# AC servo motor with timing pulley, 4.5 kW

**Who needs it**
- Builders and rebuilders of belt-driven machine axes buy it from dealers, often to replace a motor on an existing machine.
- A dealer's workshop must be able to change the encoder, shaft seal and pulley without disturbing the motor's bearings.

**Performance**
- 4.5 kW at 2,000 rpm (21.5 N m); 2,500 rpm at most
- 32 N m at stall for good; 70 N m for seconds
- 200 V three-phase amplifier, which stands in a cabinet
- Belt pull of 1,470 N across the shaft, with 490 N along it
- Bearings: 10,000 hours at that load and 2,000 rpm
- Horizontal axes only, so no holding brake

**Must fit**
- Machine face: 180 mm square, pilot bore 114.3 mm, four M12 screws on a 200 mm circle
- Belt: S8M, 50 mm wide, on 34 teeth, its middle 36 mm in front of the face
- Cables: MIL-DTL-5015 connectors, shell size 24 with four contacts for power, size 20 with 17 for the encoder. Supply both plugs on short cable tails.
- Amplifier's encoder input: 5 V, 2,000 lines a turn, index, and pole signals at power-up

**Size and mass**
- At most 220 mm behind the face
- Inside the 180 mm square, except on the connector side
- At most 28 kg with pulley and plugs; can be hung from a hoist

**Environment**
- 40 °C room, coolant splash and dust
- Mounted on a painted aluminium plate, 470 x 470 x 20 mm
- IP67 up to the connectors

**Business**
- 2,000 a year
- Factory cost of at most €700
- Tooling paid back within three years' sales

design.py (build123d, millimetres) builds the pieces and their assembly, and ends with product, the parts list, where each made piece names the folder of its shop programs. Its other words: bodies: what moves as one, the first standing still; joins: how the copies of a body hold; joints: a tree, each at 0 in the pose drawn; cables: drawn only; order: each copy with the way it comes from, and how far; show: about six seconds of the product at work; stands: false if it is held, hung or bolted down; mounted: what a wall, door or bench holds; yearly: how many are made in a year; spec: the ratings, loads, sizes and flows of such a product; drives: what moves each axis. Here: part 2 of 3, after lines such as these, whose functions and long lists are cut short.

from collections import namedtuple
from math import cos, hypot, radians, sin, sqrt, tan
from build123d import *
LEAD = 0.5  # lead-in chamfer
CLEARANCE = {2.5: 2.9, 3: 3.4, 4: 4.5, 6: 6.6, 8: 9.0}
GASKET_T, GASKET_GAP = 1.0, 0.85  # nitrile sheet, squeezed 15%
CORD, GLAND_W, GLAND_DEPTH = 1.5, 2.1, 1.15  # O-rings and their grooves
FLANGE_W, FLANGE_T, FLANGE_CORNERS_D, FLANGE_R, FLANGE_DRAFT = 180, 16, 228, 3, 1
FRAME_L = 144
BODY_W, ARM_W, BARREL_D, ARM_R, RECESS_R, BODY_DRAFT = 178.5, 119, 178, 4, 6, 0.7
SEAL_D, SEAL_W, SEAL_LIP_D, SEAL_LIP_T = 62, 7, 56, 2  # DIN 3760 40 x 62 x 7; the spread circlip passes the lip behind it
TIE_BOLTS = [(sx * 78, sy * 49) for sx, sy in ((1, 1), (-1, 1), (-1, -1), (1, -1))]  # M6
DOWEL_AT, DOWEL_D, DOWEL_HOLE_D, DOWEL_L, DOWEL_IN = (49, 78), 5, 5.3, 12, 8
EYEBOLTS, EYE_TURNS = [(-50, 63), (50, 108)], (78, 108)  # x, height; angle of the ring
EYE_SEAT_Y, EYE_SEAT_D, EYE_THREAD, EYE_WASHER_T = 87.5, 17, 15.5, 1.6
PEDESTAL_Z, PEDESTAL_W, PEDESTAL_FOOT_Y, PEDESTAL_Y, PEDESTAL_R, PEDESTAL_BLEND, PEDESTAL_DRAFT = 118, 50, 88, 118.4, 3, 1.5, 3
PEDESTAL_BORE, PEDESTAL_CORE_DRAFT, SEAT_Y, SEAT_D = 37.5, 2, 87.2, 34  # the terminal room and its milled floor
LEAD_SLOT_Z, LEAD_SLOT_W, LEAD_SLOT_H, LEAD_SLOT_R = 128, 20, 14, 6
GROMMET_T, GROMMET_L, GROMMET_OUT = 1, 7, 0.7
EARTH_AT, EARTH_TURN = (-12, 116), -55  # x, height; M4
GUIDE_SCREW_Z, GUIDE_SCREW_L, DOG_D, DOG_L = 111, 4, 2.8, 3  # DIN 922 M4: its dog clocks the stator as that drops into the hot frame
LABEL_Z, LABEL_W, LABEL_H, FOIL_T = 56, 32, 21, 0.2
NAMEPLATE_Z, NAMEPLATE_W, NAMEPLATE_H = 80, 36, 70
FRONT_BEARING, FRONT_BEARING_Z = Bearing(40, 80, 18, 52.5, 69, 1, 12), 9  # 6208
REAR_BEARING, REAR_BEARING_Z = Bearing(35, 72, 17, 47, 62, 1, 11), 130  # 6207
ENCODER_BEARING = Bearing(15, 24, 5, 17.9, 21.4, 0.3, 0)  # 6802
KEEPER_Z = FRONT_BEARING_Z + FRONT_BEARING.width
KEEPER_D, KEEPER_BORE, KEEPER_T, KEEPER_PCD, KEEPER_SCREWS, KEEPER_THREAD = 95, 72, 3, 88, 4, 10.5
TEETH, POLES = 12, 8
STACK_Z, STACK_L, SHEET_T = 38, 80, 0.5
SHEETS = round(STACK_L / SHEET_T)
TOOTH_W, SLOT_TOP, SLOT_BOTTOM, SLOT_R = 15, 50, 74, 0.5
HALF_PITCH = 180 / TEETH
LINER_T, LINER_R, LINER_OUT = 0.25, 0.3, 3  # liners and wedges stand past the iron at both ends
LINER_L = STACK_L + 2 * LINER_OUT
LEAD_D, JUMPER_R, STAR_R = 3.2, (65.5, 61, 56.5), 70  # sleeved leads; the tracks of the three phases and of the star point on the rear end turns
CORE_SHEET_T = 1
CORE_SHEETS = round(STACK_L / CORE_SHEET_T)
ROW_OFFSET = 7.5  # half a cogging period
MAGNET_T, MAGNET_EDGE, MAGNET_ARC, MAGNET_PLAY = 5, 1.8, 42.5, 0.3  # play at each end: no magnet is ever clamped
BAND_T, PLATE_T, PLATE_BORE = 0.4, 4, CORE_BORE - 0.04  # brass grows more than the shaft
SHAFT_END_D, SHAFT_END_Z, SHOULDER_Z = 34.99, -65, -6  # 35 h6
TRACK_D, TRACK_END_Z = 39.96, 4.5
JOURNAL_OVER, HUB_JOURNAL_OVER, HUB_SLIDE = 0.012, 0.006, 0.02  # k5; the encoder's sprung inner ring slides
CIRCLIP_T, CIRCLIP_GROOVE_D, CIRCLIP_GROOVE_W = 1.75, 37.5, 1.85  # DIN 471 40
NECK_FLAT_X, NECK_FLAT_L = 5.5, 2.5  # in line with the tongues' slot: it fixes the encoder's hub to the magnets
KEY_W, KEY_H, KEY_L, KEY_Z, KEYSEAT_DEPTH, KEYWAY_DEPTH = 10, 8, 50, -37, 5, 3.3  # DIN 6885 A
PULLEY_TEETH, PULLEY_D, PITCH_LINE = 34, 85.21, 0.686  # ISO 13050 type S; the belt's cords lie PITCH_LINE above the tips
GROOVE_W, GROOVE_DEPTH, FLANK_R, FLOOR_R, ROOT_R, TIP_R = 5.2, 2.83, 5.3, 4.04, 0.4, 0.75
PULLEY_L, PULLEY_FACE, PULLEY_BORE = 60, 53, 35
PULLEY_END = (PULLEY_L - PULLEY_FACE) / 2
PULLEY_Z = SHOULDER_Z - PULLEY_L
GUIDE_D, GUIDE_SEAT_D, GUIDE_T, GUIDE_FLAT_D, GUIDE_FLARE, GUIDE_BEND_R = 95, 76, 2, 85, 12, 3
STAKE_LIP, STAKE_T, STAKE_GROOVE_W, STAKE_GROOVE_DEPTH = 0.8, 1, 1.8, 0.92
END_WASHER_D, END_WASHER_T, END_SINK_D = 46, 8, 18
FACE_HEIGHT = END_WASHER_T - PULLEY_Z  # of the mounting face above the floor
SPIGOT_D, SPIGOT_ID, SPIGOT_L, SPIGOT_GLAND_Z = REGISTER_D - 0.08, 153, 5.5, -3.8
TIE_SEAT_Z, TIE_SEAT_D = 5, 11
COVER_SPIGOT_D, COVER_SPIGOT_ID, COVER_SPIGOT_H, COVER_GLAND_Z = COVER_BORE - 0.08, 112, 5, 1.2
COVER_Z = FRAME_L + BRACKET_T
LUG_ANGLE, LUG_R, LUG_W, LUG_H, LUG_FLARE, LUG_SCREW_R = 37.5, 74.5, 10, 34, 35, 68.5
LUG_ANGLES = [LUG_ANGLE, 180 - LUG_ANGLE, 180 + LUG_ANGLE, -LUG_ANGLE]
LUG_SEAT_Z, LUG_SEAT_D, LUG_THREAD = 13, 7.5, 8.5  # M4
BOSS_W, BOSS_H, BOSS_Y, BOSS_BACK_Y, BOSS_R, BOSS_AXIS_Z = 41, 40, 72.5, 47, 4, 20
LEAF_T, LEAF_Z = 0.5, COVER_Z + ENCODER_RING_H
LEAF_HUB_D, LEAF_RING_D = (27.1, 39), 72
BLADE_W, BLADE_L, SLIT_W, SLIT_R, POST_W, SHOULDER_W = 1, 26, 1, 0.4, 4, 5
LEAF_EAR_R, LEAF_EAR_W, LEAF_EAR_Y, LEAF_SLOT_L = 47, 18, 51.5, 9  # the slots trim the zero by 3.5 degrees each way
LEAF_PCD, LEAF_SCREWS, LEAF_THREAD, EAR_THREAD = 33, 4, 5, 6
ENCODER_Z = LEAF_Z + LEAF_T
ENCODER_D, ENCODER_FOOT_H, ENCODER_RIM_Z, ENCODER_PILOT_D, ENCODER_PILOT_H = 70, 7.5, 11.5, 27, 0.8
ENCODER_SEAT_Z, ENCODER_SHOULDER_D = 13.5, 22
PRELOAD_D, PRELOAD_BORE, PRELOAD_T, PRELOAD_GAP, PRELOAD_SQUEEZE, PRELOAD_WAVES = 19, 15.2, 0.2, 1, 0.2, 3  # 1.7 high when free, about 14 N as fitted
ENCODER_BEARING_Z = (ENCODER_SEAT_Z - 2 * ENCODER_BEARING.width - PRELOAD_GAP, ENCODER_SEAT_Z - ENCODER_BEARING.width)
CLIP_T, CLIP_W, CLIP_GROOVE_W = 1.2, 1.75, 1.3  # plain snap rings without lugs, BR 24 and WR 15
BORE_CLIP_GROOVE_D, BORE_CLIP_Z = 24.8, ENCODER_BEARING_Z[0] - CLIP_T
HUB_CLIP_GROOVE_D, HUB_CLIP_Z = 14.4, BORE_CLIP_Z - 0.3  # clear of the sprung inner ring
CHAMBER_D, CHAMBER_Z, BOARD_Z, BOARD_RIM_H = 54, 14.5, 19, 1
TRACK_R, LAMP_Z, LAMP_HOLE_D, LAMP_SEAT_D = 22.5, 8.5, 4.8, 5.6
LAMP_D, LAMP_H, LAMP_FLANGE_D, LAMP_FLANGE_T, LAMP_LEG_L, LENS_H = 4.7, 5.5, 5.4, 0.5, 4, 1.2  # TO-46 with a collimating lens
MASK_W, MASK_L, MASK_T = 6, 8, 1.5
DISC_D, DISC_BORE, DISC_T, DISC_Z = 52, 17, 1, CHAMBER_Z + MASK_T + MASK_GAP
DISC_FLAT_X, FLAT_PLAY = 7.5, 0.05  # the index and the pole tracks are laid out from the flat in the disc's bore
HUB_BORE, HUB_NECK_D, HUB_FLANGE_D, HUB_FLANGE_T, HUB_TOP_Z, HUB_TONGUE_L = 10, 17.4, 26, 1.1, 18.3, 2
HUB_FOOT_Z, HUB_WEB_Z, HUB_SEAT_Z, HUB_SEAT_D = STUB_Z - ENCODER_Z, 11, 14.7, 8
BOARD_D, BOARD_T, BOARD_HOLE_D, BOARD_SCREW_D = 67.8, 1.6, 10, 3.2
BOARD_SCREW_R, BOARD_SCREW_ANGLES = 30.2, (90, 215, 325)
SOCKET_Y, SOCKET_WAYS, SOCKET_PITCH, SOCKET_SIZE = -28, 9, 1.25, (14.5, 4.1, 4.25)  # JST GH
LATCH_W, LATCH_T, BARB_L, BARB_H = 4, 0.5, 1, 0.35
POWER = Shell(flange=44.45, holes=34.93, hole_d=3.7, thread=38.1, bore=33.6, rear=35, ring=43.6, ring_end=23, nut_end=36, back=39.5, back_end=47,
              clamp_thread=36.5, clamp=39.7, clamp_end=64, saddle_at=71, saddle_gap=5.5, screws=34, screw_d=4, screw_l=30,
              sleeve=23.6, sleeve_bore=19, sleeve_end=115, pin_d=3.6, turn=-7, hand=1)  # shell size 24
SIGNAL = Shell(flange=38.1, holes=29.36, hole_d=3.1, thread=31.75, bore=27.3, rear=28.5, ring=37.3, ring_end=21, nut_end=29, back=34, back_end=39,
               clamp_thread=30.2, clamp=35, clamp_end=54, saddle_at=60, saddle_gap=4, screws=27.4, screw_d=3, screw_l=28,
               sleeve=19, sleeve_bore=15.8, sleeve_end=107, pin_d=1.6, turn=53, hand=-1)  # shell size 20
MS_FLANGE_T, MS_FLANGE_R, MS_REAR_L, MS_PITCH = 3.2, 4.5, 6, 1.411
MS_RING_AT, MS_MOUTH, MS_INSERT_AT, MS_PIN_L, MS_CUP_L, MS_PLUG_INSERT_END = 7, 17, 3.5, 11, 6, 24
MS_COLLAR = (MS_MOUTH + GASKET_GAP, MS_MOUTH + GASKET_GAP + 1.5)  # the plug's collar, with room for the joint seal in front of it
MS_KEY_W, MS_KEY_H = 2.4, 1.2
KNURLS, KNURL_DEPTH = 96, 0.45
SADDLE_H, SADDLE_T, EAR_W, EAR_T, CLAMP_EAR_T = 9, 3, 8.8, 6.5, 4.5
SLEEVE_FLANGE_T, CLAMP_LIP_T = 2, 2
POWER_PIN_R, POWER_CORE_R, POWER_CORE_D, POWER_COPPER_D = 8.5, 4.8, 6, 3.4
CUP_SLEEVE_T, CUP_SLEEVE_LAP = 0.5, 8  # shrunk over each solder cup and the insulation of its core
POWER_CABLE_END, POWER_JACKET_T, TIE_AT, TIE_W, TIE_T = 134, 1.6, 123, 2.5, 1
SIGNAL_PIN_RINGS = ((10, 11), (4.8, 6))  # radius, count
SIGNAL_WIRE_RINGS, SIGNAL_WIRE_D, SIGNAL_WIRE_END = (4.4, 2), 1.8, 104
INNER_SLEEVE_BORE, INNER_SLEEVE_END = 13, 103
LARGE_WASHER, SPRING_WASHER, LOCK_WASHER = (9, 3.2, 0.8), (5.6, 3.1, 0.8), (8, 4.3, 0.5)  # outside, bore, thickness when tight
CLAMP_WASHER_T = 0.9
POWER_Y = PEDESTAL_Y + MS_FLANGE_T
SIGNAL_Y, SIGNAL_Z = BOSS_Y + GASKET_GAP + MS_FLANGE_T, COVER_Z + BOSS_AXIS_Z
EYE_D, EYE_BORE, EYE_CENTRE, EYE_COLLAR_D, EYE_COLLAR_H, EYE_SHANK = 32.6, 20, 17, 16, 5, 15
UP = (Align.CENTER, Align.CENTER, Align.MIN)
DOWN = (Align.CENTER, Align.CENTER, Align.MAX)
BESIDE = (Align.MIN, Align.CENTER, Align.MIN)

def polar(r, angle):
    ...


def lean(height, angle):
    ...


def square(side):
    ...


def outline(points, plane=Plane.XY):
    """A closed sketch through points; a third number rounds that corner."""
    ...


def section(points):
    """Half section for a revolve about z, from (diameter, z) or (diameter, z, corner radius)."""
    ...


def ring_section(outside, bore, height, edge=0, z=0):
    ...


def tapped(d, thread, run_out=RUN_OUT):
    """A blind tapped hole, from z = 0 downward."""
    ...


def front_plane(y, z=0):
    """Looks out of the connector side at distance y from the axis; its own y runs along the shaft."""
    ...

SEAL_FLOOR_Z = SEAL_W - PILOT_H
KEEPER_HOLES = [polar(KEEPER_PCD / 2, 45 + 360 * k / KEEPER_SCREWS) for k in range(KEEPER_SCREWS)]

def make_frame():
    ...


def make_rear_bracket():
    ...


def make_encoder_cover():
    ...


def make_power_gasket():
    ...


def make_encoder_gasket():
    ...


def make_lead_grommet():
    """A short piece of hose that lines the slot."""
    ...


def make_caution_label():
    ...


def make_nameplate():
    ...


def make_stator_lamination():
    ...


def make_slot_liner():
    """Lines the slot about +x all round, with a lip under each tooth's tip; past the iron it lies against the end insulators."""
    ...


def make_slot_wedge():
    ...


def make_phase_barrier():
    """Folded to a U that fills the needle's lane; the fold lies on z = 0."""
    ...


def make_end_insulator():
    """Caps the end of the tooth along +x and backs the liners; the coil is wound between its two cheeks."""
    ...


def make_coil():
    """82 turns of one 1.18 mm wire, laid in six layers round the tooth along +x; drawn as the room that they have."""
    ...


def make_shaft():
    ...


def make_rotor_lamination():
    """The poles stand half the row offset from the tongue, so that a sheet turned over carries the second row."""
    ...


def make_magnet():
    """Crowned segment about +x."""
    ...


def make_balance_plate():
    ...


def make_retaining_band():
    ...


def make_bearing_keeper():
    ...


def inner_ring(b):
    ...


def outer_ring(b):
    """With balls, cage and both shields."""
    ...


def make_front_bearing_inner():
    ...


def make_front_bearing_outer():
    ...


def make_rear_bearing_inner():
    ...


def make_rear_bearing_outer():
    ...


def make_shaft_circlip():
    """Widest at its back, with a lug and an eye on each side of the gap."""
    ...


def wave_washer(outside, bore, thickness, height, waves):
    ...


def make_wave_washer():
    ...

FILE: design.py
def make_oil_seal():
    """Its back lies on z = 0; the lip's open side faces the oil or water outside."""
    lip = TRACK_D - 0.5
    with BuildPart() as seal:
        revolve(section([(TRACK_D + 1, 0), (SEAL_D, 0), (SEAL_D + 0.2, 0.5), (SEAL_D + 0.2, SEAL_W - 1), (SEAL_D - 0.8, SEAL_W), (SEAL_D - 4, SEAL_W),
                         (SEAL_D - 4, 2), (TRACK_D + 4.5, 2), (TRACK_D + 5, SEAL_W - 1), (TRACK_D + 1.5, SEAL_W - 1), (lip, SEAL_W - 2), (TRACK_D + 1.5, 2)]), Axis.Z)
    return seal.part


def o_ring(groove_d):
    with BuildPart() as part:
        Torus((groove_d + CORD) / 2, CORD / 2)
    return part.part


def make_bracket_o_ring():
    return o_ring(163.5)


def make_cover_o_ring():
    return o_ring(119.5)


# ================================================================ pulley
def pulley_groove():
    """One groove about +x, with the rounded corners of its floor: each flank is an arc struck from the pitch line, and the floor is crowned."""
    tip, root = PULLEY_D / 2, PULLEY_D / 2 - GROOVE_DEPTH
    with BuildSketch() as groove:
        for side, mode in ((1, Mode.ADD), (-1, Mode.INTERSECT)):
            with Locations((tip + PITCH_LINE, side * (sqrt(FLANK_R ** 2 - PITCH_LINE ** 2) - GROOVE_W / 2))):
                Circle(FLANK_R, mode=mode)
        with Locations((root - FLOOR_R, 0)):
            Circle(FLOOR_R, mode=Mode.SUBTRACT)
        fillet(groove.vertices().filter_by(lambda v: v.X < root and abs(v.Y) > 1), ROOT_R)
    return groove.sketch


def make_pulley():
    lip_z, groove_d = PULLEY_END - GUIDE_T, GUIDE_SEAT_D - 2 - STAKE_GROOVE_W
    with BuildPart() as pulley:
        with BuildSketch(Plane.XY.offset(PULLEY_END)) as teeth:
            Circle(PULLEY_D / 2)
            with PolarLocations(0, PULLEY_TEETH, 180 / PULLEY_TEETH):
                add(pulley_groove(), mode=Mode.SUBTRACT)
            fillet(teeth.vertices().filter_by(lambda v: hypot(v.X, v.Y) > PULLEY_D / 2 - 0.01 and abs(v.Y) > 0.01), TIP_R)
        extrude(amount=PULLEY_FACE)
        Cylinder(GUIDE_SEAT_D / 2, PULLEY_L, align=UP)
        # bore and keyway
        revolve(section([(0, 0), (PULLEY_BORE + 2 * LEAD, 0), (PULLEY_BORE, LEAD), (PULLEY_BORE, PULLEY_L - LEAD), (PULLEY_BORE + 2 * LEAD, PULLEY_L), (0, PULLEY_L)]),
                Axis.Z, mode=Mode.SUBTRACT)
        Box(PULLEY_BORE / 2 + KEYWAY_DEPTH, KEY_W, PULLEY_L, align=BESIDE, mode=Mode.SUBTRACT)
        # both ends are staked over the flanges
        for end, way in ((0, 1), (PULLEY_L, -1)):
            revolve(section([(d, end + way * z) for d, z in ((GUIDE_SEAT_D, lip_z - STAKE_T), (GUIDE_SEAT_D + 2 * STAKE_LIP, lip_z - STAKE_T),
                                                             (GUIDE_SEAT_D + 2 * STAKE_LIP, lip_z), (GUIDE_SEAT_D, lip_z))]), Axis.Z)
            revolve(section([(groove_d - STAKE_GROOVE_W, end), (groove_d + STAKE_GROOVE_W, end), (groove_d, end + way * STAKE_GROOVE_DEPTH)]), Axis.Z, mode=Mode.SUBTRACT)
    return pulley.part


def guide_face(z, bore, outside):
    """The face of a pulley flange at height z, from the bore to the flared rim."""
    knee = GUIDE_FLAT_D - 2 * lean(z, GUIDE_FLARE / 2)
    return [(bore, z), (knee, z, GUIDE_BEND_R + GUIDE_T - z), (outside, z + lean((outside - knee) / 2, GUIDE_FLARE))]


def make_pulley_flange():
    with BuildPart() as flange:
        revolve(section(guide_face(0, GUIDE_SEAT_D + 0.1, GUIDE_D) + guide_face(GUIDE_T, GUIDE_SEAT_D + 0.1, GUIDE_D)[::-1]), Axis.Z)
    return flange.part


def make_end_washer():
    with BuildPart() as washer:
        revolve(section([(END_SINK_D, 0), (END_WASHER_D - 2, 0), (END_WASHER_D, 1), (END_WASHER_D, END_WASHER_T), (CLEARANCE[8], END_WASHER_T),
                         (CLEARANCE[8], (END_SINK_D - CLEARANCE[8]) / 2)]), Axis.Z)
    return washer.part


def make_key():
    with BuildPart() as key:
        with BuildSketch():
            SlotOverall(KEY_L - 0.2, KEY_W - 0.02)
        extrude(amount=KEY_H)
    return key.part


# ================================================================ encoder
def make_leaf_spring():
    """A coupling that sits unstressed: two blades, held at both ends, join the hub to a wide floating ring, and two more join that ring to the ears.

    3,600 N m/rad about the shaft, so that the encoder rings at 1.2 kHz; 240 N/mm across it and 5 N/mm along it.
    """
    hub, ring = LEAF_HUB_D[1] / 2, LEAF_RING_D / 2
    step = SLIT_W + BLADE_W
    with BuildPart() as spring:
        # ring, with shoulders for the outer blades and a window for the hub
        with BuildSketch() as sketch:
            Circle(ring)
            RectangleRounded(BLADE_L + 2 * SHOULDER_W, 2 * (ring + step), 2)
            Circle(hub + SLIT_W, mode=Mode.SUBTRACT)
            RectangleRounded(2 * (hub + SLIT_W), BLADE_L, SLIT_R, mode=Mode.SUBTRACT)
            # hub and ears, on their posts
            Circle(hub)
            Rectangle(2 * (hub + step), POST_W)
            with PolarLocations(0, 2):
                with Locations((0, ring + step)):
                    Rectangle(POST_W, 2 * SLIT_W)
                with Locations((0, (ring + step + SLIT_W + LEAF_EAR_Y) / 2)):
                    RectangleRounded(LEAF_EAR_W, LEAF_EAR_Y - ring - step - SLIT_W, 3)
            fillet(sketch.vertices().filter_by(lambda v: abs(min(abs(v.X), abs(v.Y)) - POST_W / 2) < 0.01), SLIT_R)
            # the slits that free the blades
            with PolarLocations(hub + step + SLIT_W / 2, 2):
                RectangleRounded(SLIT_W, BLADE_L, SLIT_R, mode=Mode.SUBTRACT)
            with PolarLocations(ring + SLIT_W / 2, 2, 90):
                RectangleRounded(SLIT_W, BLADE_L, SLIT_R, mode=Mode.SUBTRACT)
            Circle(LEAF_HUB_D[0] / 2, mode=Mode.SUBTRACT)
            with PolarLocations(LEAF_PCD / 2, LEAF_SCREWS, 45):
                Circle(CLEARANCE[2.5] / 2, mode=Mode.SUBTRACT)
            with Locations((0, LEAF_EAR_R), (0, -LEAF_EAR_R)):
                SlotOverall(LEAF_SLOT_L, CLEARANCE[3], mode=Mode.SUBTRACT)
        extrude(amount=LEAF_T)
    return spring.part


ENCODER_TOP = BOARD_Z + BOARD_RIM_H
ENCODER_CHAMBER = [(BOARD_D + 0.2, ENCODER_TOP), (BOARD_D + 0.2, BOARD_Z), (CHAMBER_D, BOARD_Z), (CHAMBER_D, CHAMBER_Z), (ENCODER_SHOULDER_D, CHAMBER_Z)]
ENCODER_BORE = [(ENCODER_BEARING.outside + 0.6, -ENCODER_PILOT_H), (ENCODER_BEARING.outside, 0.3 - ENCODER_PILOT_H), (ENCODER_BEARING.outside, ENCODER_SEAT_Z),
                (ENCODER_SHOULDER_D, ENCODER_SEAT_Z)]
ENCODER_FOOT = [(ENCODER_PILOT_D - 0.6, -ENCODER_PILOT_H), (ENCODER_PILOT_D, 0.3 - ENCODER_PILOT_H), (ENCODER_PILOT_D, 0), (LEAF_HUB_D[1], 0),
                (LEAF_HUB_D[1], ENCODER_FOOT_H), (CHAMBER_D, ENCODER_FOOT_H), (CHAMBER_D, ENCODER_RIM_Z), (ENCODER_D - 2 * LEAD, ENCODER_RIM_Z),
                (ENCODER_D, ENCODER_RIM_Z + LEAD)]


def make_encoder_body():
    """Stepped back under its rim, to keep its inertia low. The bearings go in from the foot, against the shoulder under the disc."""
    with BuildPart() as body:
        revolve(section([*ENCODER_FOOT, (ENCODER_D, ENCODER_TOP), *ENCODER_CHAMBER, *ENCODER_BORE[::-1]]), Axis.Z)
        revolve(ring_section(BORE_CLIP_GROOVE_D, ENCODER_SHOULDER_D, CLIP_GROOVE_W, z=BORE_CLIP_Z), Axis.Z, mode=Mode.SUBTRACT)
        with Locations((TRACK_R, 0)):
            Cylinder(LAMP_SEAT_D / 2, LAMP_Z, align=UP, mode=Mode.SUBTRACT)
            Cylinder(LAMP_HOLE_D / 2, CHAMBER_Z, align=UP, mode=Mode.SUBTRACT)
        with Locations(*[polar(BOARD_SCREW_R, a) for a in BOARD_SCREW_ANGLES]):
            Cylinder(3 / 2, BOARD_Z, align=UP, mode=Mode.SUBTRACT)
        with PolarLocations(LEAF_PCD / 2, LEAF_SCREWS, 45):
            add(tapped(2.5, LEAF_THREAD), rotation=(180, 0, 0), mode=Mode.SUBTRACT)
    return body.part


HUB_JOURNAL_D, HUB_SLIDE_D = ENCODER_BEARING.bore + HUB_JOURNAL_OVER, ENCODER_BEARING.bore - HUB_SLIDE
HUB_END_Z, HUB_TONGUE_X = HUB_FOOT_Z - HUB_TONGUE_L, NECK_FLAT_X + FLAT_PLAY
HUB_OUTSIDE = [(HUB_SLIDE_D - 0.6, HUB_END_Z), (HUB_SLIDE_D, HUB_END_Z + 0.3), (HUB_SLIDE_D, ENCODER_BEARING_Z[1] - 0.3), (HUB_JOURNAL_D, ENCODER_BEARING_Z[1]),
               (HUB_JOURNAL_D, ENCODER_SEAT_Z), (HUB_NECK_D, ENCODER_SEAT_Z), (HUB_NECK_D, DISC_Z - HUB_FLANGE_T), (HUB_FLANGE_D, DISC_Z - HUB_FLANGE_T)]
HUB_INSIDE = [(HUB_BORE + 2 * LEAD, HUB_END_Z), (HUB_BORE + 2 * LEAD, HUB_FOOT_Z), (HUB_BORE, HUB_FOOT_Z + LEAD), (HUB_BORE, HUB_WEB_Z)]
HUB_TOP = [(DISC_BORE - 0.65, HUB_TOP_Z), (DISC_BORE - 0.05, HUB_TOP_Z - 0.3), (DISC_BORE - 0.05, DISC_Z), (HUB_FLANGE_D, DISC_Z)]


def make_encoder_hub():
    """A tongue at its foot lies on the shaft's flat, and a flat on the same side clocks the disc: the pole tracks fit the magnets in one way only."""
    with BuildPart() as hub:
        revolve(section([*HUB_OUTSIDE, *HUB_TOP[::-1], (HUB_SEAT_D, HUB_TOP_Z), (HUB_SEAT_D, HUB_SEAT_Z), (CLEARANCE[4], HUB_SEAT_Z), (CLEARANCE[4], HUB_WEB_Z),
                         *HUB_INSIDE[::-1]]), Axis.Z)
        revolve(ring_section(HUB_NECK_D, HUB_CLIP_GROOVE_D, CLIP_GROOVE_W, z=HUB_CLIP_Z), Axis.Z, mode=Mode.SUBTRACT)
        with Locations((HUB_TONGUE_X - HUB_NECK_D, 0, HUB_END_Z)):
            Box(HUB_NECK_D, HUB_NECK_D, HUB_TONGUE_L, align=BESIDE, mode=Mode.SUBTRACT)
        with Locations((DISC_FLAT_X - FLAT_PLAY, 0, DISC_Z)):
            Box(DISC_BORE, DISC_BORE, HUB_TOP_Z - DISC_Z, align=BESIDE, mode=Mode.SUBTRACT)
    return hub.part


def make_encoder_bearing_inner():
    return inner_ring(ENCODER_BEARING)


def make_encoder_bearing_outer():
    return outer_ring(ENCODER_BEARING)


def snap_ring(outside, bore, gap):
    with BuildPart() as ring:
        with BuildSketch():
            Circle(outside / 2)
            Circle(bore / 2, mode=Mode.SUBTRACT)
            Rectangle(outside, gap, align=(Align.MIN, Align.CENTER), mode=Mode.SUBTRACT)
        extrude(amount=CLIP_T)
    return ring.part


def make_hub_circlip():
    return snap_ring(HUB_CLIP_GROOVE_D + 2 * CLIP_W, HUB_CLIP_GROOVE_D, 2)


def make_bore_circlip():
    return snap_ring(BORE_CLIP_GROOVE_D, BORE_CLIP_GROOVE_D - 2 * CLIP_W, 6)


def make_preload_washer():
    """Spreads the two inner rings, so that the disc has no end play."""
    return wave_washer(PRELOAD_D, PRELOAD_BORE, PRELOAD_T, PRELOAD_GAP + PRELOAD_SQUEEZE, PRELOAD_WAVES)


def make_code_disc():
    with BuildPart() as disc:
        with BuildSketch():
            Circle(DISC_D / 2)
            Circle(DISC_BORE / 2, mode=Mode.SUBTRACT)
            with Locations((DISC_FLAT_X, 0)):
                Rectangle(DISC_BORE / 2, DISC_BORE, align=(Align.MIN, Align.CENTER))
        extrude(amount=DISC_T)
    return disc.part


def make_encoder_mask():
    with BuildPart() as mask:
        Box(MASK_W, MASK_L, MASK_T, align=UP)
    return mask.part


def make_encoder_lamp():
    """Its flange bears on z = 0."""
    can = LAMP_H - LENS_H
    with BuildPart() as lamp:
        revolve(section([(0, -LAMP_FLANGE_T), (LAMP_FLANGE_D, -LAMP_FLANGE_T), (LAMP_FLANGE_D, 0), (LAMP_D, 0), (LAMP_D, can, 0.3), (0, can)]), Axis.Z)
        with Locations((0, 0, LAMP_H)):
            Sphere(LAMP_D / 2 - 0.3, align=DOWN)
        with Locations((0, -1.25, -LAMP_FLANGE_T), (0, 1.25, -LAMP_FLANGE_T)):
            Box(0.5, 0.5, LAMP_LEG_L, align=DOWN)
    return lamp.part


def make_encoder_board():
    with BuildPart() as board:
        with BuildSketch():
            Circle(BOARD_D / 2)
            Circle(BOARD_HOLE_D / 2, mode=Mode.SUBTRACT)
            with Locations(*[polar(BOARD_SCREW_R, a) for a in BOARD_SCREW_ANGLES]):
                Circle(BOARD_SCREW_D / 2, mode=Mode.SUBTRACT)
        extrude(amount=BOARD_T)
    return board.part


def plug_outside(play):
    """The keyed plug, its nose at y = 0 and its wires toward -y."""
    width, depth, height = SOCKET_SIZE
    with BuildPart() as plug:
        with Locations((0, 0, 0.6 - play)):
            Box(width - 2.4 + 2 * play, depth + 1.5, height - 1.6 + 2 * play, align=(Align.CENTER, Align.MAX, Align.MIN))
            Box(LATCH_W + 2 * play, depth + 1.5, height - 1.1 + 2 * play, align=(Align.CENTER, Align.MAX, Align.MIN))
    return plug.part


def make_board_socket():
    width, depth, height = SOCKET_SIZE
    with BuildPart() as socket:
        Box(width, depth, height, align=UP)
        with Locations((0, depth / 2 - 0.8)):
            add(plug_outside(0.02), mode=Mode.SUBTRACT)
            with Locations((0, 0, height)):  # window for the latch
                Box(LATCH_W, BARB_L + 0.05, 2 * LATCH_T, align=(Align.CENTER, Align.MAX, Align.CENTER), mode=Mode.SUBTRACT)
    return socket.part


def make_harness_plug():
    top = SOCKET_SIZE[2] - LATCH_T
    with BuildPart() as plug:
        add(plug_outside(0))
        with Locations((0, 0, top - LATCH_T)):
            Box(LATCH_W + 0.6, SOCKET_SIZE[1] + 0.7, LATCH_T, align=(Align.CENTER, Align.MAX, Align.MAX), mode=Mode.SUBTRACT)
        extrude(outline([(0, top), (-BARB_L, top), (-BARB_L, top + BARB_H)], Plane.YZ), LATCH_W / 2 - 0.2, both=True)
    return plug.part


# ================================================================ connectors (axis z, outward)
def knurl(d):
    with BuildSketch() as sketch:
        Polygon(*[polar(d / 2 - KNURL_DEPTH * (k % 2), 180 * k / KNURLS) for k in range(2 * KNURLS)], align=None)
    return sketch.sketch


def receptacle(s):
    with BuildPart() as shell:
        with BuildSketch():
            RectangleRounded(s.flange, s.flange, MS_FLANGE_R)
            with Locations(*square(s.holes)):
                Circle(s.hole_d / 2, mode=Mode.SUBTRACT)
        extrude(amount=-MS_FLANGE_T)
        Cylinder(s.thread / 2, MS_MOUTH, align=UP)
        Cylinder(s.rear / 2, MS_FLANGE_T + MS_REAR_L, align=DOWN)
        with Locations((0, 0, MS_INSERT_AT)):
            Cylinder(s.bore / 2, MS_MOUTH, align=UP, mode=Mode.SUBTRACT)
            Cylinder(insert_d(s) / 2, MS_MOUTH, align=DOWN, mode=Mode.SUBTRACT)
        with Locations((0, s.bore / 2, MS_INSERT_AT)):  # the key that clocks the plug
            Box(MS_KEY_W, 2 * MS_KEY_H, MS_MOUTH - MS_INSERT_AT - 1, align=UP)
    return shell.part


def insert_d(s):
    return s.bore - 3.6


def socket_d(s):
    return s.pin_d + 1.2


POWER_PIN_ANGLES = {"U": 225, "V": 135, "W": 45, "earth": -45}
POWER_PINS = [Rot(0, 0, a) * Pos(POWER_PIN_R, 0) for a in POWER_PIN_ANGLES.values()]
SIGNAL_PIN_ANGLES = [[270 + 360 * k / count for k in range(count)] for _, count in SIGNAL_PIN_RINGS]
SIGNAL_PINS = [Rot(0, 0, a) * Pos(r, 0) for (r, _), angles in zip(SIGNAL_PIN_RINGS, SIGNAL_PIN_ANGLES) for a in angles]
MS_BACK = -MS_FLANGE_T - MS_REAR_L
MS_CUP_END, MS_SOCKET_END = MS_BACK - MS_CUP_L, MS_PLUG_INSERT_END + 4


def insert(s, pins, z0, z1):
    with BuildPart() as part:
        with BuildSketch(Plane.XY.offset(z0)):
            Circle(insert_d(s) / 2)
            with Locations(*pins):
                Circle(socket_d(s) / 2, mode=Mode.SUBTRACT)
        extrude(amount=z1 - z0)
    return part.part


def pin_contact(s):
    tip = MS_INSERT_AT + MS_PIN_L
    with BuildPart() as pin:
        revolve(section([(0, MS_CUP_END + 4), (s.pin_d, MS_CUP_END + 4), (s.pin_d, MS_CUP_END), (socket_d(s), MS_CUP_END), (socket_d(s), MS_INSERT_AT),
                         (s.pin_d, MS_INSERT_AT), (s.pin_d, tip, s.pin_d / 3), (0, tip)]), Axis.Z)
    return pin.part


def socket_contact(s):
    mouth, floor = MS_INSERT_AT + LEAD, MS_INSERT_AT + MS_PIN_L + 1
    with BuildPart() as socket:
        revolve(section([(s.pin_d, mouth), (socket_d(s), mouth), (socket_d(s), MS_SOCKET_END), (0, MS_SOCKET_END), (0, floor), (s.pin_d, floor)]), Axis.Z)
    return socket.part


def sleeve_at(s):
    return s.clamp_end - CLAMP_LIP_T - SLEEVE_FLANGE_T


def plug_shell(s):
    """Barrel, knurled assembly nut and backshell."""
    nose, barrel, nut_at = MS_INSERT_AT + LEAD, s.bore - 0.2, s.ring_end + LEAD
    with BuildPart() as shell:
        revolve(section([(insert_d(s), nose), (barrel, nose), (barrel, MS_COLLAR[0]), (s.thread - 1, MS_COLLAR[0]), (s.thread - 1, MS_COLLAR[1]), (barrel, MS_COLLAR[1]),
                         (barrel, nut_at), (s.ring - 2, nut_at), (s.ring - 2, s.nut_end - 3), (s.ring - 0.8, s.nut_end - 3), (s.ring - 0.8, s.nut_end, 0.6),
                         (s.back + 1, s.nut_end), (s.back + 1, s.nut_end + 1.5), (s.back, s.nut_end + 1.5), (s.back, s.back_end, 1), (s.clamp_thread, s.back_end),
                         (s.clamp_thread, sleeve_at(s)), (s.clamp_thread - 6, sleeve_at(s)), (s.clamp_thread - 6, s.back_end), (insert_d(s), s.back_end - 4)]), Axis.Z)
        with BuildSketch(Plane.XY.offset(nut_at + LEAD)):
            add(knurl(s.ring - 0.4))
            Circle(s.thread / 2 - 1, mode=Mode.SUBTRACT)
        extrude(amount=s.nut_end - 4 - nut_at - LEAD)
        with Locations((0, s.bore / 2, nose)):
            Box(MS_KEY_W + 0.1, 2 * MS_KEY_H + 0.1, MS_MOUTH - nose - LEAD, align=UP, mode=Mode.SUBTRACT)
    return shell.part


def coupling_ring(s):
    with BuildPart() as part:
        revolve(section([(s.thread, MS_RING_AT), (s.ring - 1.4, MS_RING_AT), (s.ring - 1.4, s.ring_end, 1), (s.bore + 0.2, s.ring_end),
                         (s.bore + 0.2, MS_COLLAR[1]), (s.thread, MS_COLLAR[1])]), Axis.Z)
        with BuildSketch(Plane.XY.offset(MS_RING_AT + LEAD)):
            add(knurl(s.ring))
            Circle(s.thread / 2 + 1, mode=Mode.SUBTRACT)
        extrude(amount=MS_MOUTH - MS_RING_AT - 1)
    return part.part


def joint_seal(s):
    """Lies round the plug's barrel, squeezed between its collar and the receptacle's mouth."""
    with BuildPart() as seal:
        revolve(ring_section(s.thread - 2, s.bore - 0.2, GASKET_T, z=MS_MOUTH + GASKET_INSET), Axis.Z)
    return seal.part


def clamp_screw_at(s, side):
    """Where the head of the clamp screw on that side bears; its shank runs across the cable."""
    return Pos(side * s.screws / 2, side * s.hand * (s.saddle_gap + EAR_T), s.saddle_at + SADDLE_H / 2) * Rot(-90 * side * s.hand, 0, 0)


def clamp_nut(s):
    """Screws onto the backshell; its neck squeezes the bushing onto the cable all round, and two ears carry the saddles' screws."""
    start, lip, top = s.back_end + LEAD, s.clamp_end - CLAMP_LIP_T, s.saddle_at + SADDLE_H
    collar = s.sleeve + 2 * SADDLE_T + 1
    with BuildPart() as nut:
        revolve(section([(s.clamp_thread, start), (s.clamp, start), (s.clamp, s.clamp_end, 1), (collar, s.clamp_end), (collar, s.saddle_at - 3, 0.5),
                         (s.sleeve - 0.4, s.saddle_at - 3), (s.sleeve - 0.4, lip), (s.clamp_thread, lip)]), Axis.Z)
        for side in (1, -1):
            inner, outer = side * (s.sleeve / 2 + 0.5), side * (s.screws + EAR_W) / 2
            extrude(outline([(inner, s.clamp_end - 1), (side * (s.clamp / 2 - 1), s.clamp_end - 1), (outer, s.saddle_at, 3), (outer, top, 3), (inner, top)], Plane.XZ),
                    CLAMP_EAR_T / 2, both=True)
            with Locations(clamp_screw_at(s, side)):
                Cylinder(CLEARANCE[s.screw_d] / 2, s.screw_l, align=DOWN, mode=Mode.SUBTRACT)
        with PolarLocations(s.clamp / 2, 6, 30):  # grip notches
            with Locations((0, 0, start + 2)):
                Box(1.2, 3, s.clamp_end - start, align=UP, mode=Mode.SUBTRACT)
    return nut.part


def saddle(s):
    """Lies on the +y side of the bushing: one ear is drilled through, the other tapped."""
    with BuildPart() as part:
        with BuildSketch(Plane.XZ.offset(-s.saddle_gap)):
            with Locations((0, s.saddle_at + SADDLE_H / 2)):
                RectangleRounded(s.screws + EAR_W, SADDLE_H, SADDLE_H / 2 - 0.5)
        extrude(amount=-EAR_T)
        with BuildSketch(Plane.XY.offset(s.saddle_at)):
            Circle(s.sleeve / 2 + SADDLE_T)
            with Locations((0, s.saddle_gap)):
                Rectangle(2 * s.screws, s.screws, align=(Align.CENTER, Align.MIN), mode=Mode.INTERSECT)
        extrude(amount=SADDLE_H)
        Cylinder(s.sleeve / 2 - 0.2, s.sleeve_end, align=UP, mode=Mode.SUBTRACT)
        with Locations(clamp_screw_at(s, s.hand)):
            Cylinder(CLEARANCE[s.screw_d] / 2, s.screw_l, align=DOWN, mode=Mode.SUBTRACT)
            Cylinder(s.screw_d, 5, align=UP, mode=Mode.SUBTRACT)
        with Locations(clamp_screw_at(s, -s.hand)):
            Cylinder(s.screw_d / 2, s.screw_l, align=DOWN, mode=Mode.SUBTRACT)
    return part.part


def bushing(s):
    with BuildPart() as part:
        revolve(section([(s.sleeve_bore, sleeve_at(s)), (s.clamp_thread - 2, sleeve_at(s)), (s.clamp_thread - 2, sleeve_at(s) + SLEEVE_FLANGE_T),
                         (s.sleeve, sleeve_at(s) + SLEEVE_FLANGE_T), (s.sleeve, s.sleeve_end, 0.5), (s.sleeve_bore, s.sleeve_end)]), Axis.Z)
    return part.part


def core(d, r0, r1, s, end, straight=2):
    """A core of the cable on the +x side: from its contact at r0, inward to r1, and on to the cut end."""
    with BuildPart() as part:
        for r, z in ((r0, MS_SOCKET_END), (r0, MS_SOCKET_END + straight), (r1, sleeve_at(s) - 4), (r1, end)):
            with BuildSketch(Plane.XY.offset(z)):
                with Locations((r, 0)):
                    Circle(d / 2)
        loft(ruled=True)
    return part.part


def clamp_washer(s):
    return washer(1.9 * s.screw_d, s.screw_d + 0.1, CLAMP_WASHER_T)


def make_power_receptacle():
    return receptacle(POWER)


def make_power_pin_insert():
    return insert(POWER, POWER_PINS, MS_BACK, MS_INSERT_AT)


def make_power_pin():
    return pin_contact(POWER)


def make_power_plug():
    return plug_shell(POWER)


def make_power_socket_insert():
    return insert(POWER, POWER_PINS, MS_INSERT_AT + LEAD, MS_PLUG_INSERT_END)

def make_power_socket():
    return socket_contact(POWER)


def make_power_coupling_ring():
    return coupling_ring(POWER)


def make_power_joint_seal():
    return joint_seal(POWER)


def make_power_clamp():
    return clamp_nut(POWER)


def make_power_saddle():
    return saddle(POWER)


def make_power_bushing():
    return bushing(POWER)


def make_power_conductor():
    return core(POWER_COPPER_D, POWER_PIN_R, POWER_CORE_R, POWER, POWER_CABLE_END, CUP_SLEEVE_LAP)


def make_power_insulation():
    """Runs right up to the solder cup."""
    with BuildPart() as part:
        add(core(POWER_CORE_D, POWER_PIN_R, POWER_CORE_R, POWER, POWER_CABLE_END, CUP_SLEEVE_LAP))
        add(make_power_conductor(), mode=Mode.SUBTRACT)
    return part.part


def make_cup_sleeve():
    bore = [(socket_d(POWER), MS_PLUG_INSERT_END), (socket_d(POWER), MS_SOCKET_END - 1.5), (POWER_CORE_D, MS_SOCKET_END), (POWER_CORE_D, MS_SOCKET_END + CUP_SLEEVE_LAP)]
    with BuildPart() as sleeve:
        revolve(section(bore + [(d + 2 * CUP_SLEEVE_T, z) for d, z in bore[::-1]]), Axis.Z)
    return sleeve.part


def make_power_filler():
    with BuildPart() as filler:
        with BuildSketch(Plane.XY.offset(sleeve_at(POWER))):
            Circle(POWER.sleeve_bore / 2 - POWER_JACKET_T + 0.2)
            with PolarLocations(POWER_CORE_R, len(POWER_PINS), 45):
                Circle(POWER_CORE_D / 2, mode=Mode.SUBTRACT)
        extrude(amount=POWER_CABLE_END - sleeve_at(POWER))
    return filler.part


def make_power_jacket():
    with BuildPart() as jacket:
        revolve(ring_section(POWER.sleeve_bore, POWER.sleeve_bore - 2 * POWER_JACKET_T + 0.4, POWER_CABLE_END - sleeve_at(POWER), z=sleeve_at(POWER)), Axis.Z)
    return jacket.part


def make_cable_tie():
    with BuildPart() as tie:
        Cylinder(POWER.sleeve_bore / 2 + TIE_T, TIE_W)
        with Locations((-POWER.sleeve_bore / 2 - 1.8, 0)):
            Box(3.4, 4.4, 4.4)
        Cylinder(POWER.sleeve_bore / 2, 2 * TIE_W, mode=Mode.SUBTRACT)
    return tie.part


def make_encoder_receptacle():
    return receptacle(SIGNAL)


def make_encoder_pin_insert():
    return insert(SIGNAL, SIGNAL_PINS, MS_BACK, MS_INSERT_AT)


def make_encoder_pin():
    return pin_contact(SIGNAL)


def make_encoder_plug():
    return plug_shell(SIGNAL)


def make_encoder_socket_insert():
    return insert(SIGNAL, SIGNAL_PINS, MS_INSERT_AT + LEAD, MS_PLUG_INSERT_END)


def make_encoder_socket():
    return socket_contact(SIGNAL)


def make_encoder_coupling_ring():
    return coupling_ring(SIGNAL)


def make_encoder_joint_seal():
    return joint_seal(SIGNAL)


def make_encoder_clamp():
    return clamp_nut(SIGNAL)


def make_encoder_saddle():
    return saddle(SIGNAL)


def make_encoder_bushing():
    return bushing(SIGNAL)


def make_encoder_jacket():
    with BuildPart() as jacket:
        revolve(ring_section(SIGNAL.sleeve_bore, INNER_SLEEVE_BORE, INNER_SLEEVE_END - sleeve_at(SIGNAL), z=sleeve_at(SIGNAL)), Axis.Z)
    return jacket.part


def make_outer_wire():
    return core(SIGNAL_WIRE_D, SIGNAL_PIN_RINGS[0][0], SIGNAL_WIRE_RINGS[0], SIGNAL, SIGNAL_WIRE_END)


def make_inner_wire():
    return core(SIGNAL_WIRE_D, SIGNAL_PIN_RINGS[1][0], SIGNAL_WIRE_RINGS[1], SIGNAL, SIGNAL_WIRE_END + 1)


# ================================================================ standard parts
def shank(d, length):
    tip = 0.1 * d
    return [(d, -length + tip), (d - 2 * tip, -length), (0, -length)]


def cap_screw(d, length):
    """ISO 4762"""
    head, key = {4: (7, 3), 6: (10, 5)}[d]
    with BuildPart() as screw:
        revolve(section([(0, d), (head - 0.2 * d, d), (head, 0.9 * d), (head, 0), (d, 0), *shank(d, length)]), Axis.Z)
        with BuildSketch(Plane.XY.offset(d)):
            RegularPolygon(key / 2, 6, major_radius=False)
        extrude(amount=-0.55 * d, mode=Mode.SUBTRACT)
    return screw.part


def pan_screw(d, length):
    """ISO 7045"""
    head, height = {2.5: (5, 2.1), 3: (5.6, 2.4), 4: (8, 3.1)}[d]
    with BuildPart() as screw:
        revolve(section([(0, height), (head, height, 0.55 * height), (head, 0), (d, 0), *shank(d, length)]), Axis.Z)
        for plane in (Plane.XZ, Plane.YZ):
            extrude(outline([(-0.55 * d, height), (0.55 * d, height), (0.1 * d, 0.3 * height), (-0.1 * d, 0.3 * height)], plane), 0.11 * d, both=True, mode=Mode.SUBTRACT)
    return screw.part


def cheese_screw(d, length):
    """ISO 1207"""
    head, height = {3: (5.5, 2), 4: (7, 2.6)}[d]
    with BuildPart() as screw:
        revolve(section([(0, height), (head, height, 0.6), (head, 0), (d, 0), *shank(d, length)]), Axis.Z)
        with Locations((0, 0, height)):
            Box(head + 1, 0.28 * d, height, mode=Mode.SUBTRACT)
    return screw.part


def make_keeper_screw():
    """ISO 7380 M4x12"""
    head, height, key = 7.6, 2.2, 2.5
    with BuildPart() as screw:
        revolve(section([(0, height), (0.6 * head, height, 2), (head, 0.4), (head, 0), (4, 0), *shank(4, 12)]), Axis.Z)
        with BuildSketch(Plane.XY.offset(height)):
            RegularPolygon(key / 2, 6, major_radius=False)
        extrude(amount=-1.3, mode=Mode.SUBTRACT)
    return screw.part


def make_guide_screw():
    """DIN 922 M4x4"""
    head, height, tip = 5.5, 2.4, -GUIDE_SCREW_L - DOG_L
    with BuildPart() as screw:
        revolve(section([(0, height), (head, height, 0.6), (head, 0), (4, 0), (4, -GUIDE_SCREW_L), (DOG_D, -GUIDE_SCREW_L), (DOG_D, tip, 0.3), (0, tip)]), Axis.Z)
        with Locations((0, 0, height)):
            Box(head + 1, 0.6, height, mode=Mode.SUBTRACT)
    return screw.part


def make_end_screw():
    """ISO 10642 M8x25"""
    head = END_SINK_D - 0.1
    with BuildPart() as screw:
        revolve(section([(0, 0), (head, 0), (8, (8 - head) / 2), *shank(8, 25)]), Axis.Z)
        with BuildSketch():
            RegularPolygon(5 / 2, 6, major_radius=False)
        extrude(amount=-3, mode=Mode.SUBTRACT)
    return screw.part


def washer(outside, bore, thickness):
    with BuildPart() as part:
        revolve(ring_section(outside, bore, thickness), Axis.Z)
    return part.part


def make_dowel():
    with BuildPart() as dowel:
        revolve(section([(0, 0), (DOWEL_D - 1, 0), (DOWEL_D, LEAD), (DOWEL_D, DOWEL_L - LEAD), (DOWEL_D - 1, DOWEL_L), (0, DOWEL_L)]), Axis.Z)
    return dowel.part


TERMINAL_D, TERMINAL_T, BARREL_W, BARREL_X = 8.4, 1.2, 4.4, (5.5, 11)


def make_earth_lug():
    with BuildPart() as lug:
        with BuildSketch():
            Circle(TERMINAL_D / 2)
            Rectangle(BARREL_X[0], BARREL_W, align=(Align.MIN, Align.CENTER))
            Circle(4.3 / 2, mode=Mode.SUBTRACT)
        extrude(amount=TERMINAL_T)
        with BuildSketch(Plane.YZ.offset(BARREL_X[0])):
            with Locations((0, BARREL_W / 2)):
                RectangleRounded(BARREL_W, BARREL_W, 1.5)
                Circle(LEAD_D / 2, mode=Mode.SUBTRACT)
        extrude(amount=BARREL_X[1] - BARREL_X[0])
    return lug.part


def make_eyebolt():
    with BuildPart() as eyebolt:
        revolve(section([(0, EYE_COLLAR_H + 1), (EYE_COLLAR_D - 7, EYE_COLLAR_H + 1), (EYE_COLLAR_D, EYE_COLLAR_H - 2, 1.5), (EYE_COLLAR_D, 0), (8, 0),
                         *shank(8, EYE_SHANK)]), Axis.Z)
        with Locations(Pos(0, 0, EYE_CENTRE) * Rot(90, 0, 0) * Rot(0, 0, 90)):
            Torus((EYE_D + EYE_BORE) / 4, (EYE_D - EYE_BORE) / 4)
    return eyebolt.part


# ================================================================ places
def at(z, turn=0):
    """On the axis, z behind the mounting face."""
    return Pos(0, 0, FACE_HEIGHT + z) * Rot(0, 0, turn)


def on_side(y, z, x=0):
    """Standing on the connector side."""
    return at(0) * front_plane(y, z).location * Pos(x, 0)


def on_skin(z):
    """Lying on the drafted flat of the connector side."""
    return on_side(BODY_W / 2 - lean(z - FLANGE_T, BODY_DRAFT), z) * Rot(-BODY_DRAFT, 0, 0)


OVER = Rot(180, 0, 0)
TOOTH_ANGLES = [2 * HALF_PITCH * k for k in range(TEETH)]
SLOT_ANGLES = [a + HALF_PITCH for a in TOOTH_ANGLES]
POLE_ANGLES = [360 * k / POLES for k in range(POLES)]
STACK_END_Z, STACK_MIDDLE_Z = STACK_Z + STACK_L, STACK_Z + STACK_L / 2
BOARD_TOP_Z = ENCODER_Z + BOARD_Z + BOARD_T
POWER_AT, SIGNAL_AT = on_side(POWER_Y, PEDESTAL_Z), on_side(SIGNAL_Y, SIGNAL_Z)
POWER_CLAMP_AT, SIGNAL_CLAMP_AT = POWER_AT * Rot(0, 0, POWER.turn), SIGNAL_AT * Rot(0, 0, SIGNAL.turn)
EARTH_LUG_AT = on_side(SEAT_Y, EARTH_AT[1], EARTH_AT[0]) * Rot(0, 0, EARTH_TURN)
EYE_SEATS = [on_side(EYE_SEAT_Y, z, x) * Rot(0, 0, turn) for (x, z), turn in zip(EYEBOLTS, EYE_TURNS)]
GASKET_INSET = (GASKET_GAP - GASKET_T) / 2
SOCKET_AT = at(BOARD_TOP_Z) * Pos(0, SOCKET_Y)
WIRE_WAYS = {"Red": (0, 3, 6, 9), "White": (1, 4, 7, 10), "Blue": (2, 5, 8), "Yellow": (11, 13, 15), "Green": (12, 14, 16)}  # contacts of the encoder plug

if __name__ == "__main__":
    stator_lamination, rotor_lamination = make_stator_lamination(), make_rotor_lamination()
    slot_liner, slot_wedge, phase_barrier = make_slot_liner(), make_slot_wedge(), make_phase_barrier()
    end_insulator, coil, magnet, balance_plate = make_end_insulator(), make_coil(), make_magnet(), make_balance_plate()
    pulley_flange, eyebolt, eye_washer = make_pulley_flange(), make_eyebolt(), washer(16, 8.4, EYE_WASHER_T)
    large_washer, spring_washer, cup_sleeve = washer(*LARGE_WASHER), washer(*SPRING_WASHER), make_cup_sleeve()
    small_inner, small_outer = make_encoder_bearing_inner(), make_encoder_bearing_outer()
    power_pin, power_socket, power_saddle = make_power_pin(), make_power_socket(), make_power_saddle()
    encoder_pin, encoder_socket, encoder_saddle = make_encoder_pin(), make_encoder_socket(), make_encoder_saddle()
    conductor, insulation, outer_wire, inner_wire = make_power_conductor(), make_power_insulation(), make_outer_wire(), make_inner_wire()
    keeper_screw, bracket_screw, cover_screw = make_keeper_screw(), cap_screw(6, 16), cap_screw(4, 20)
    pedestal_screw, receptacle_screw, short_screw, leaf_screw = pan_screw(3, 12), pan_screw(3, 8), pan_screw(3, 6), pan_screw(2.5, 4)
    power_clamp_screw, encoder_clamp_screw = cheese_screw(POWER.screw_d, POWER.screw_l), cheese_screw(SIGNAL.screw_d, SIGNAL.screw_l)
    power_clamp_washer, encoder_clamp_washer = clamp_washer(POWER), clamp_washer(SIGNAL)
    wires = [SIGNAL_AT * Rot(0, 0, a) for angles in SIGNAL_PIN_ANGLES for a in angles]
    cores = {name: POWER_AT * Rot(0, 0, a) for name, a in POWER_PIN_ANGLES.items()}

    assembly = Compound(children=[
        at(0) * make_frame(),  # Frame-1
        *[at(STACK_Z + k * SHEET_T) * stator_lamination for k in range(SHEETS)],  # Stator lamination
        *[at(STACK_MIDDLE_Z - LINER_L / 2, a) * slot_liner for a in SLOT_ANGLES],  # Slot liner
        *[at(STACK_Z, a) * OVER * end_insulator for a in TOOTH_ANGLES],  # End insulator
        *[at(STACK_END_Z, a) * end_insulator for a in TOOTH_ANGLES],  # End insulator
        *[at(STACK_MIDDLE_Z, a) * coil for a in TOOTH_ANGLES],  # Coil
        *[at(STACK_MIDDLE_Z, a) * Pos(SLOT_TOP + LINER_T, 0) * Rot(0, 90, 0) * slot_wedge for a in SLOT_ANGLES],  # Slot wedge
        *[at(STACK_MIDDLE_Z, a) * Pos(SLOT_BOTTOM - LINER_T, 0) * Rot(0, -90, 0) * phase_barrier for a in SLOT_ANGLES],  # Phase barrier
        on_side(SEAT_Y, GUIDE_SCREW_Z) * make_guide_screw(),  # Guide screw-1
        on_side(SEAT_Y + GROMMET_OUT, LEAD_SLOT_Z) * make_lead_grommet(),  # Lead grommet-1

        at(0) * make_shaft(),  # Shaft-1
        at(STACK_Z - PLATE_T) * balance_plate,  # Balance plate-1
        at(STACK_END_Z) * balance_plate,  # Balance plate-2
        *[at(STACK_Z + k * CORE_SHEET_T) * rotor_lamination for k in range(CORE_SHEETS // 2)],  # Rotor lamination
        *[at(STACK_Z + (k + 1) * CORE_SHEET_T) * OVER * rotor_lamination for k in range(CORE_SHEETS // 2, CORE_SHEETS)],  # Rotor lamination
        *[at(STACK_Z + MAGNET_PLAY, a + ROW_OFFSET / 2) * magnet for a in POLE_ANGLES],  # Magnet
        *[at(STACK_MIDDLE_Z + MAGNET_PLAY, a - ROW_OFFSET / 2) * magnet for a in POLE_ANGLES],  # Magnet
        at(STACK_Z - PLATE_T + LEAD) * make_retaining_band(),  # Retaining band-1
        at(KEEPER_Z) * make_bearing_keeper(),  # Bearing keeper-1
        at(FRONT_BEARING_Z) * make_front_bearing_inner(),  # Front bearing inner-1
        at(FRONT_BEARING_Z) * make_front_bearing_outer(),  # Front bearing outer-1
        at(FRONT_BEARING_Z - CIRCLIP_T) * make_shaft_circlip(),  # Shaft circlip-1
        at(REAR_BEARING_Z) * make_rear_bearing_inner(),  # Rear bearing inner-1
        at(REAR_BEARING_Z) * make_rear_bearing_outer(),  # Rear bearing outer-1
        *[at(KEEPER_Z + KEEPER_T) * Pos(*p) * keeper_screw for p in KEEPER_HOLES],  # Keeper screw
        at(SEAL_FLOOR_Z) * OVER * make_oil_seal(),  # Oil seal-1

        at(REAR_BEARING_Z + REAR_BEARING.width) * make_wave_washer(),  # Wave washer-1
        at(FRAME_L - DOWEL_IN) * Pos(*DOWEL_AT) * make_dowel(),  # Dowel-1
        at(FRAME_L) * make_rear_bracket(),  # Rear bracket-1
        at(FRAME_L + SPIGOT_GLAND_Z + GLAND_W / 2) * make_bracket_o_ring(),  # Bracket O-ring-1
        at(COVER_Z + COVER_GLAND_Z + GLAND_W / 2) * make_cover_o_ring(),  # Cover O-ring-1
        *[at(FRAME_L + TIE_SEAT_Z) * Pos(*p) * bracket_screw for p in TIE_BOLTS],  # Bracket screw

        at(ENCODER_Z) * make_encoder_body(),  # Encoder body-1
        at(ENCODER_Z) * make_encoder_hub(),  # Encoder hub-1
        *[at(ENCODER_Z + z) * small_inner for z in ENCODER_BEARING_Z],  # Encoder bearing inner
        *[at(ENCODER_Z + z) * small_outer for z in ENCODER_BEARING_Z],  # Encoder bearing outer
        at(ENCODER_Z + ENCODER_BEARING_Z[1] - PRELOAD_GAP - PRELOAD_SQUEEZE / 2) * make_preload_washer(),  # Preload washer-1
        at(ENCODER_Z + BORE_CLIP_Z) * make_bore_circlip(),  # Bore circlip-1
        at(ENCODER_Z + HUB_CLIP_Z) * make_hub_circlip(),  # Hub circlip-1
        at(ENCODER_Z + LAMP_Z) * Pos(TRACK_R, 0) * make_encoder_lamp(),  # Encoder LED-1
        at(ENCODER_Z + CHAMBER_Z) * Pos(TRACK_R, 0) * make_encoder_mask(),  # Encoder mask-1
        at(ENCODER_Z + DISC_Z) * make_code_disc(),  # Code disc-1
        at(ENCODER_Z + BOARD_Z) * make_encoder_board(),  # Encoder board-1
        SOCKET_AT * make_board_socket(),  # Board socket-1
        SOCKET_AT * Pos(0, SOCKET_SIZE[1] / 2 - 0.8) * make_harness_plug(),  # Harness plug-1
        *[at(BOARD_TOP_Z) * Pos(*polar(BOARD_SCREW_R, a)) * short_screw for a in BOARD_SCREW_ANGLES],  # Board screw
        at(LEAF_Z) * make_leaf_spring(),  # Leaf spring-1
        *[at(LEAF_Z) * place * OVER * leaf_screw for place in PolarLocations(LEAF_PCD / 2, LEAF_SCREWS, 45)],  # Leaf screw
        *[at(ENCODER_Z) * Pos(0, side * LEAF_EAR_R) * pan_screw(3, 5) for side in (1, -1)],  # Ear screw
        at(ENCODER_Z + HUB_SEAT_Z) * cap_screw(4, 12),  # Hub screw-1
        at(COVER_Z) * make_encoder_cover(),  # Encoder cover-1
        *[at(COVER_Z + LUG_SEAT_Z) * Pos(*polar(LUG_SCREW_R, a)) * cover_screw for a in LUG_ANGLES],  # Cover screw

        EARTH_LUG_AT * make_earth_lug(),  # Earth lug-1
        EARTH_LUG_AT * Pos(0, 0, TERMINAL_T) * washer(*LOCK_WASHER),  # Lock washer-1
        EARTH_LUG_AT * Pos(0, 0, TERMINAL_T + LOCK_WASHER[2]) * pan_screw(4, 6),  # Earth screw-1
        on_side(PEDESTAL_Y - GASKET_GAP + GASKET_INSET, PEDESTAL_Z) * make_power_gasket(),  # Power gasket-1
        POWER_AT * make_power_receptacle(),  # Power receptacle-1
        POWER_AT * make_power_pin_insert(),  # Power pin insert-1
        *[POWER_AT * place * power_pin for place in POWER_PINS],  # Power pin
        *[POWER_AT * Pos(*p) * large_washer for p in square(POWER.holes)],  # Large washer
        *[POWER_AT * Pos(*p, LARGE_WASHER[2]) * spring_washer for p in square(POWER.holes)],  # Spring washer
        *[POWER_AT * Pos(*p, LARGE_WASHER[2] + SPRING_WASHER[2]) * pedestal_screw for p in square(POWER.holes)],  # Pedestal screw
        POWER_AT * make_power_plug(),  # Power plug-1
        POWER_AT * make_power_coupling_ring(),  # Power coupling ring-1
        POWER_AT * make_power_joint_seal(),  # Power joint seal-1
        POWER_AT * make_power_socket_insert(),  # Power socket insert-1
        *[POWER_AT * place * power_socket for place in POWER_PINS],  # Power socket
        *[place * conductor for place in cores.values()],  # Power conductor
        cores["U"] * insulation,  # Red core-1
        cores["V"] * insulation,  # White core-1
        cores["W"] * insulation,  # Black core-1
        cores["earth"] * insulation,  # Green core-1
        *[POWER_AT * place * cup_sleeve for place in POWER_PINS],  # Cup sleeve
        POWER_AT * make_power_filler(),  # Power cable filler-1
        POWER_AT * make_power_jacket(),  # Power cable jacket-1
        POWER_AT * make_power_bushing(),  # Power bushing-1
        POWER_CLAMP_AT * make_power_clamp(),  # Power clamp-1
        *[POWER_CLAMP_AT * Rot(0, 0, a) * power_saddle for a in (0, 180)],  # Power saddle
        *[POWER_CLAMP_AT * clamp_screw_at(POWER, side) * power_clamp_washer for side in (1, -1)],  # Power clamp washer
        *[POWER_CLAMP_AT * clamp_screw_at(POWER, side) * Pos(0, 0, CLAMP_WASHER_T) * power_clamp_screw for side in (1, -1)],  # Power clamp screw
        POWER_AT * Pos(0, 0, TIE_AT) * Rot(0, 0, -25) * make_cable_tie(),  # Cable tie-1

        on_side(BOSS_Y + GASKET_INSET, SIGNAL_Z) * make_encoder_gasket(),  # Encoder gasket-1
        SIGNAL_AT * make_encoder_receptacle(),  # Encoder receptacle-1
        SIGNAL_AT * make_encoder_pin_insert(),  # Encoder pin insert-1
        *[SIGNAL_AT * place * encoder_pin for place in SIGNAL_PINS],  # Encoder pin
        *[SIGNAL_AT * Pos(*p) * receptacle_screw for p in square(SIGNAL.holes)],  # Receptacle screw
        SIGNAL_AT * make_encoder_plug(),  # Encoder plug-1
        SIGNAL_AT * make_encoder_coupling_ring(),  # Encoder coupling ring-1
        SIGNAL_AT * make_encoder_joint_seal(),  # Encoder joint seal-1
        SIGNAL_AT * make_encoder_socket_insert(),  # Encoder socket insert-1
        *[SIGNAL_AT * place * encoder_socket for place in SIGNAL_PINS],  # Encoder socket
        *[wires[k] * outer_wire for k in WIRE_WAYS["Red"]],  # Red wire
        *[wires[k] * outer_wire for k in WIRE_WAYS["White"]],  # White wire
        *[wires[k] * outer_wire for k in WIRE_WAYS["Blue"]],  # Blue wire
        *[wires[k] * inner_wire for k in WIRE_WAYS["Yellow"]],  # Yellow wire
        *[wires[k] * inner_wire for k in WIRE_WAYS["Green"]],  # Green wire
        SIGNAL_AT * make_encoder_jacket(),  # Encoder cable jacket-1
        SIGNAL_AT * make_encoder_bushing(),  # Encoder bushing-1
        SIGNAL_CLAMP_AT * make_encoder_clamp(),  # Encoder clamp-1
        *[SIGNAL_CLAMP_AT * Rot(0, 0, a) * encoder_saddle for a in (0, 180)],  # Encoder saddle
        *[SIGNAL_CLAMP_AT * clamp_screw_at(SIGNAL, side) * encoder_clamp_washer for side in (1, -1)],  # Encoder clamp washer
        *[SIGNAL_CLAMP_AT * clamp_screw_at(SIGNAL, side) * Pos(0, 0, CLAMP_WASHER_T) * encoder_clamp_screw for side in (1, -1)],  # Encoder clamp screw

        *[seat * eye_washer for seat in EYE_SEATS],  # Eyebolt washer
        *[seat * Pos(0, 0, EYE_WASHER_T) * eyebolt for seat in EYE_SEATS],  # Eyebolt
        on_skin(LABEL_Z) * make_caution_label(),  # Caution label-1
        Rot(0, 0, 90) * on_skin(NAMEPLATE_Z) * make_nameplate(),  # Nameplate-1

        at(KEY_Z) * Pos(PULLEY_BORE / 2 - KEYSEAT_DEPTH, 0) * Rot(0, 90, 0) * make_key(),  # Key-1
        at(PULLEY_Z) * make_pulley(),  # Pulley-1
        at(PULLEY_Z + PULLEY_END) * OVER * pulley_flange,  # Pulley flange-1
        at(SHOULDER_Z - PULLEY_END) * pulley_flange,  # Pulley flange-2
        at(PULLEY_Z - END_WASHER_T) * make_end_washer(),  # End washer-1
        at(PULLEY_Z - END_WASHER_T + 0.05) * OVER * make_end_screw(),  # End screw-1
    ])

# ================================================================ product
BLACK, OLIVE, STEEL = "#1d1b1e paint", "#666a4c paint", "steel"
REAR, FRONT, SIDE = [0, 0, 1], [0, 0, -1], [0, -1, 0]


def copies(name, count, first=1):
    return [f"{name}-{k}" for k in range(first, first + count)]
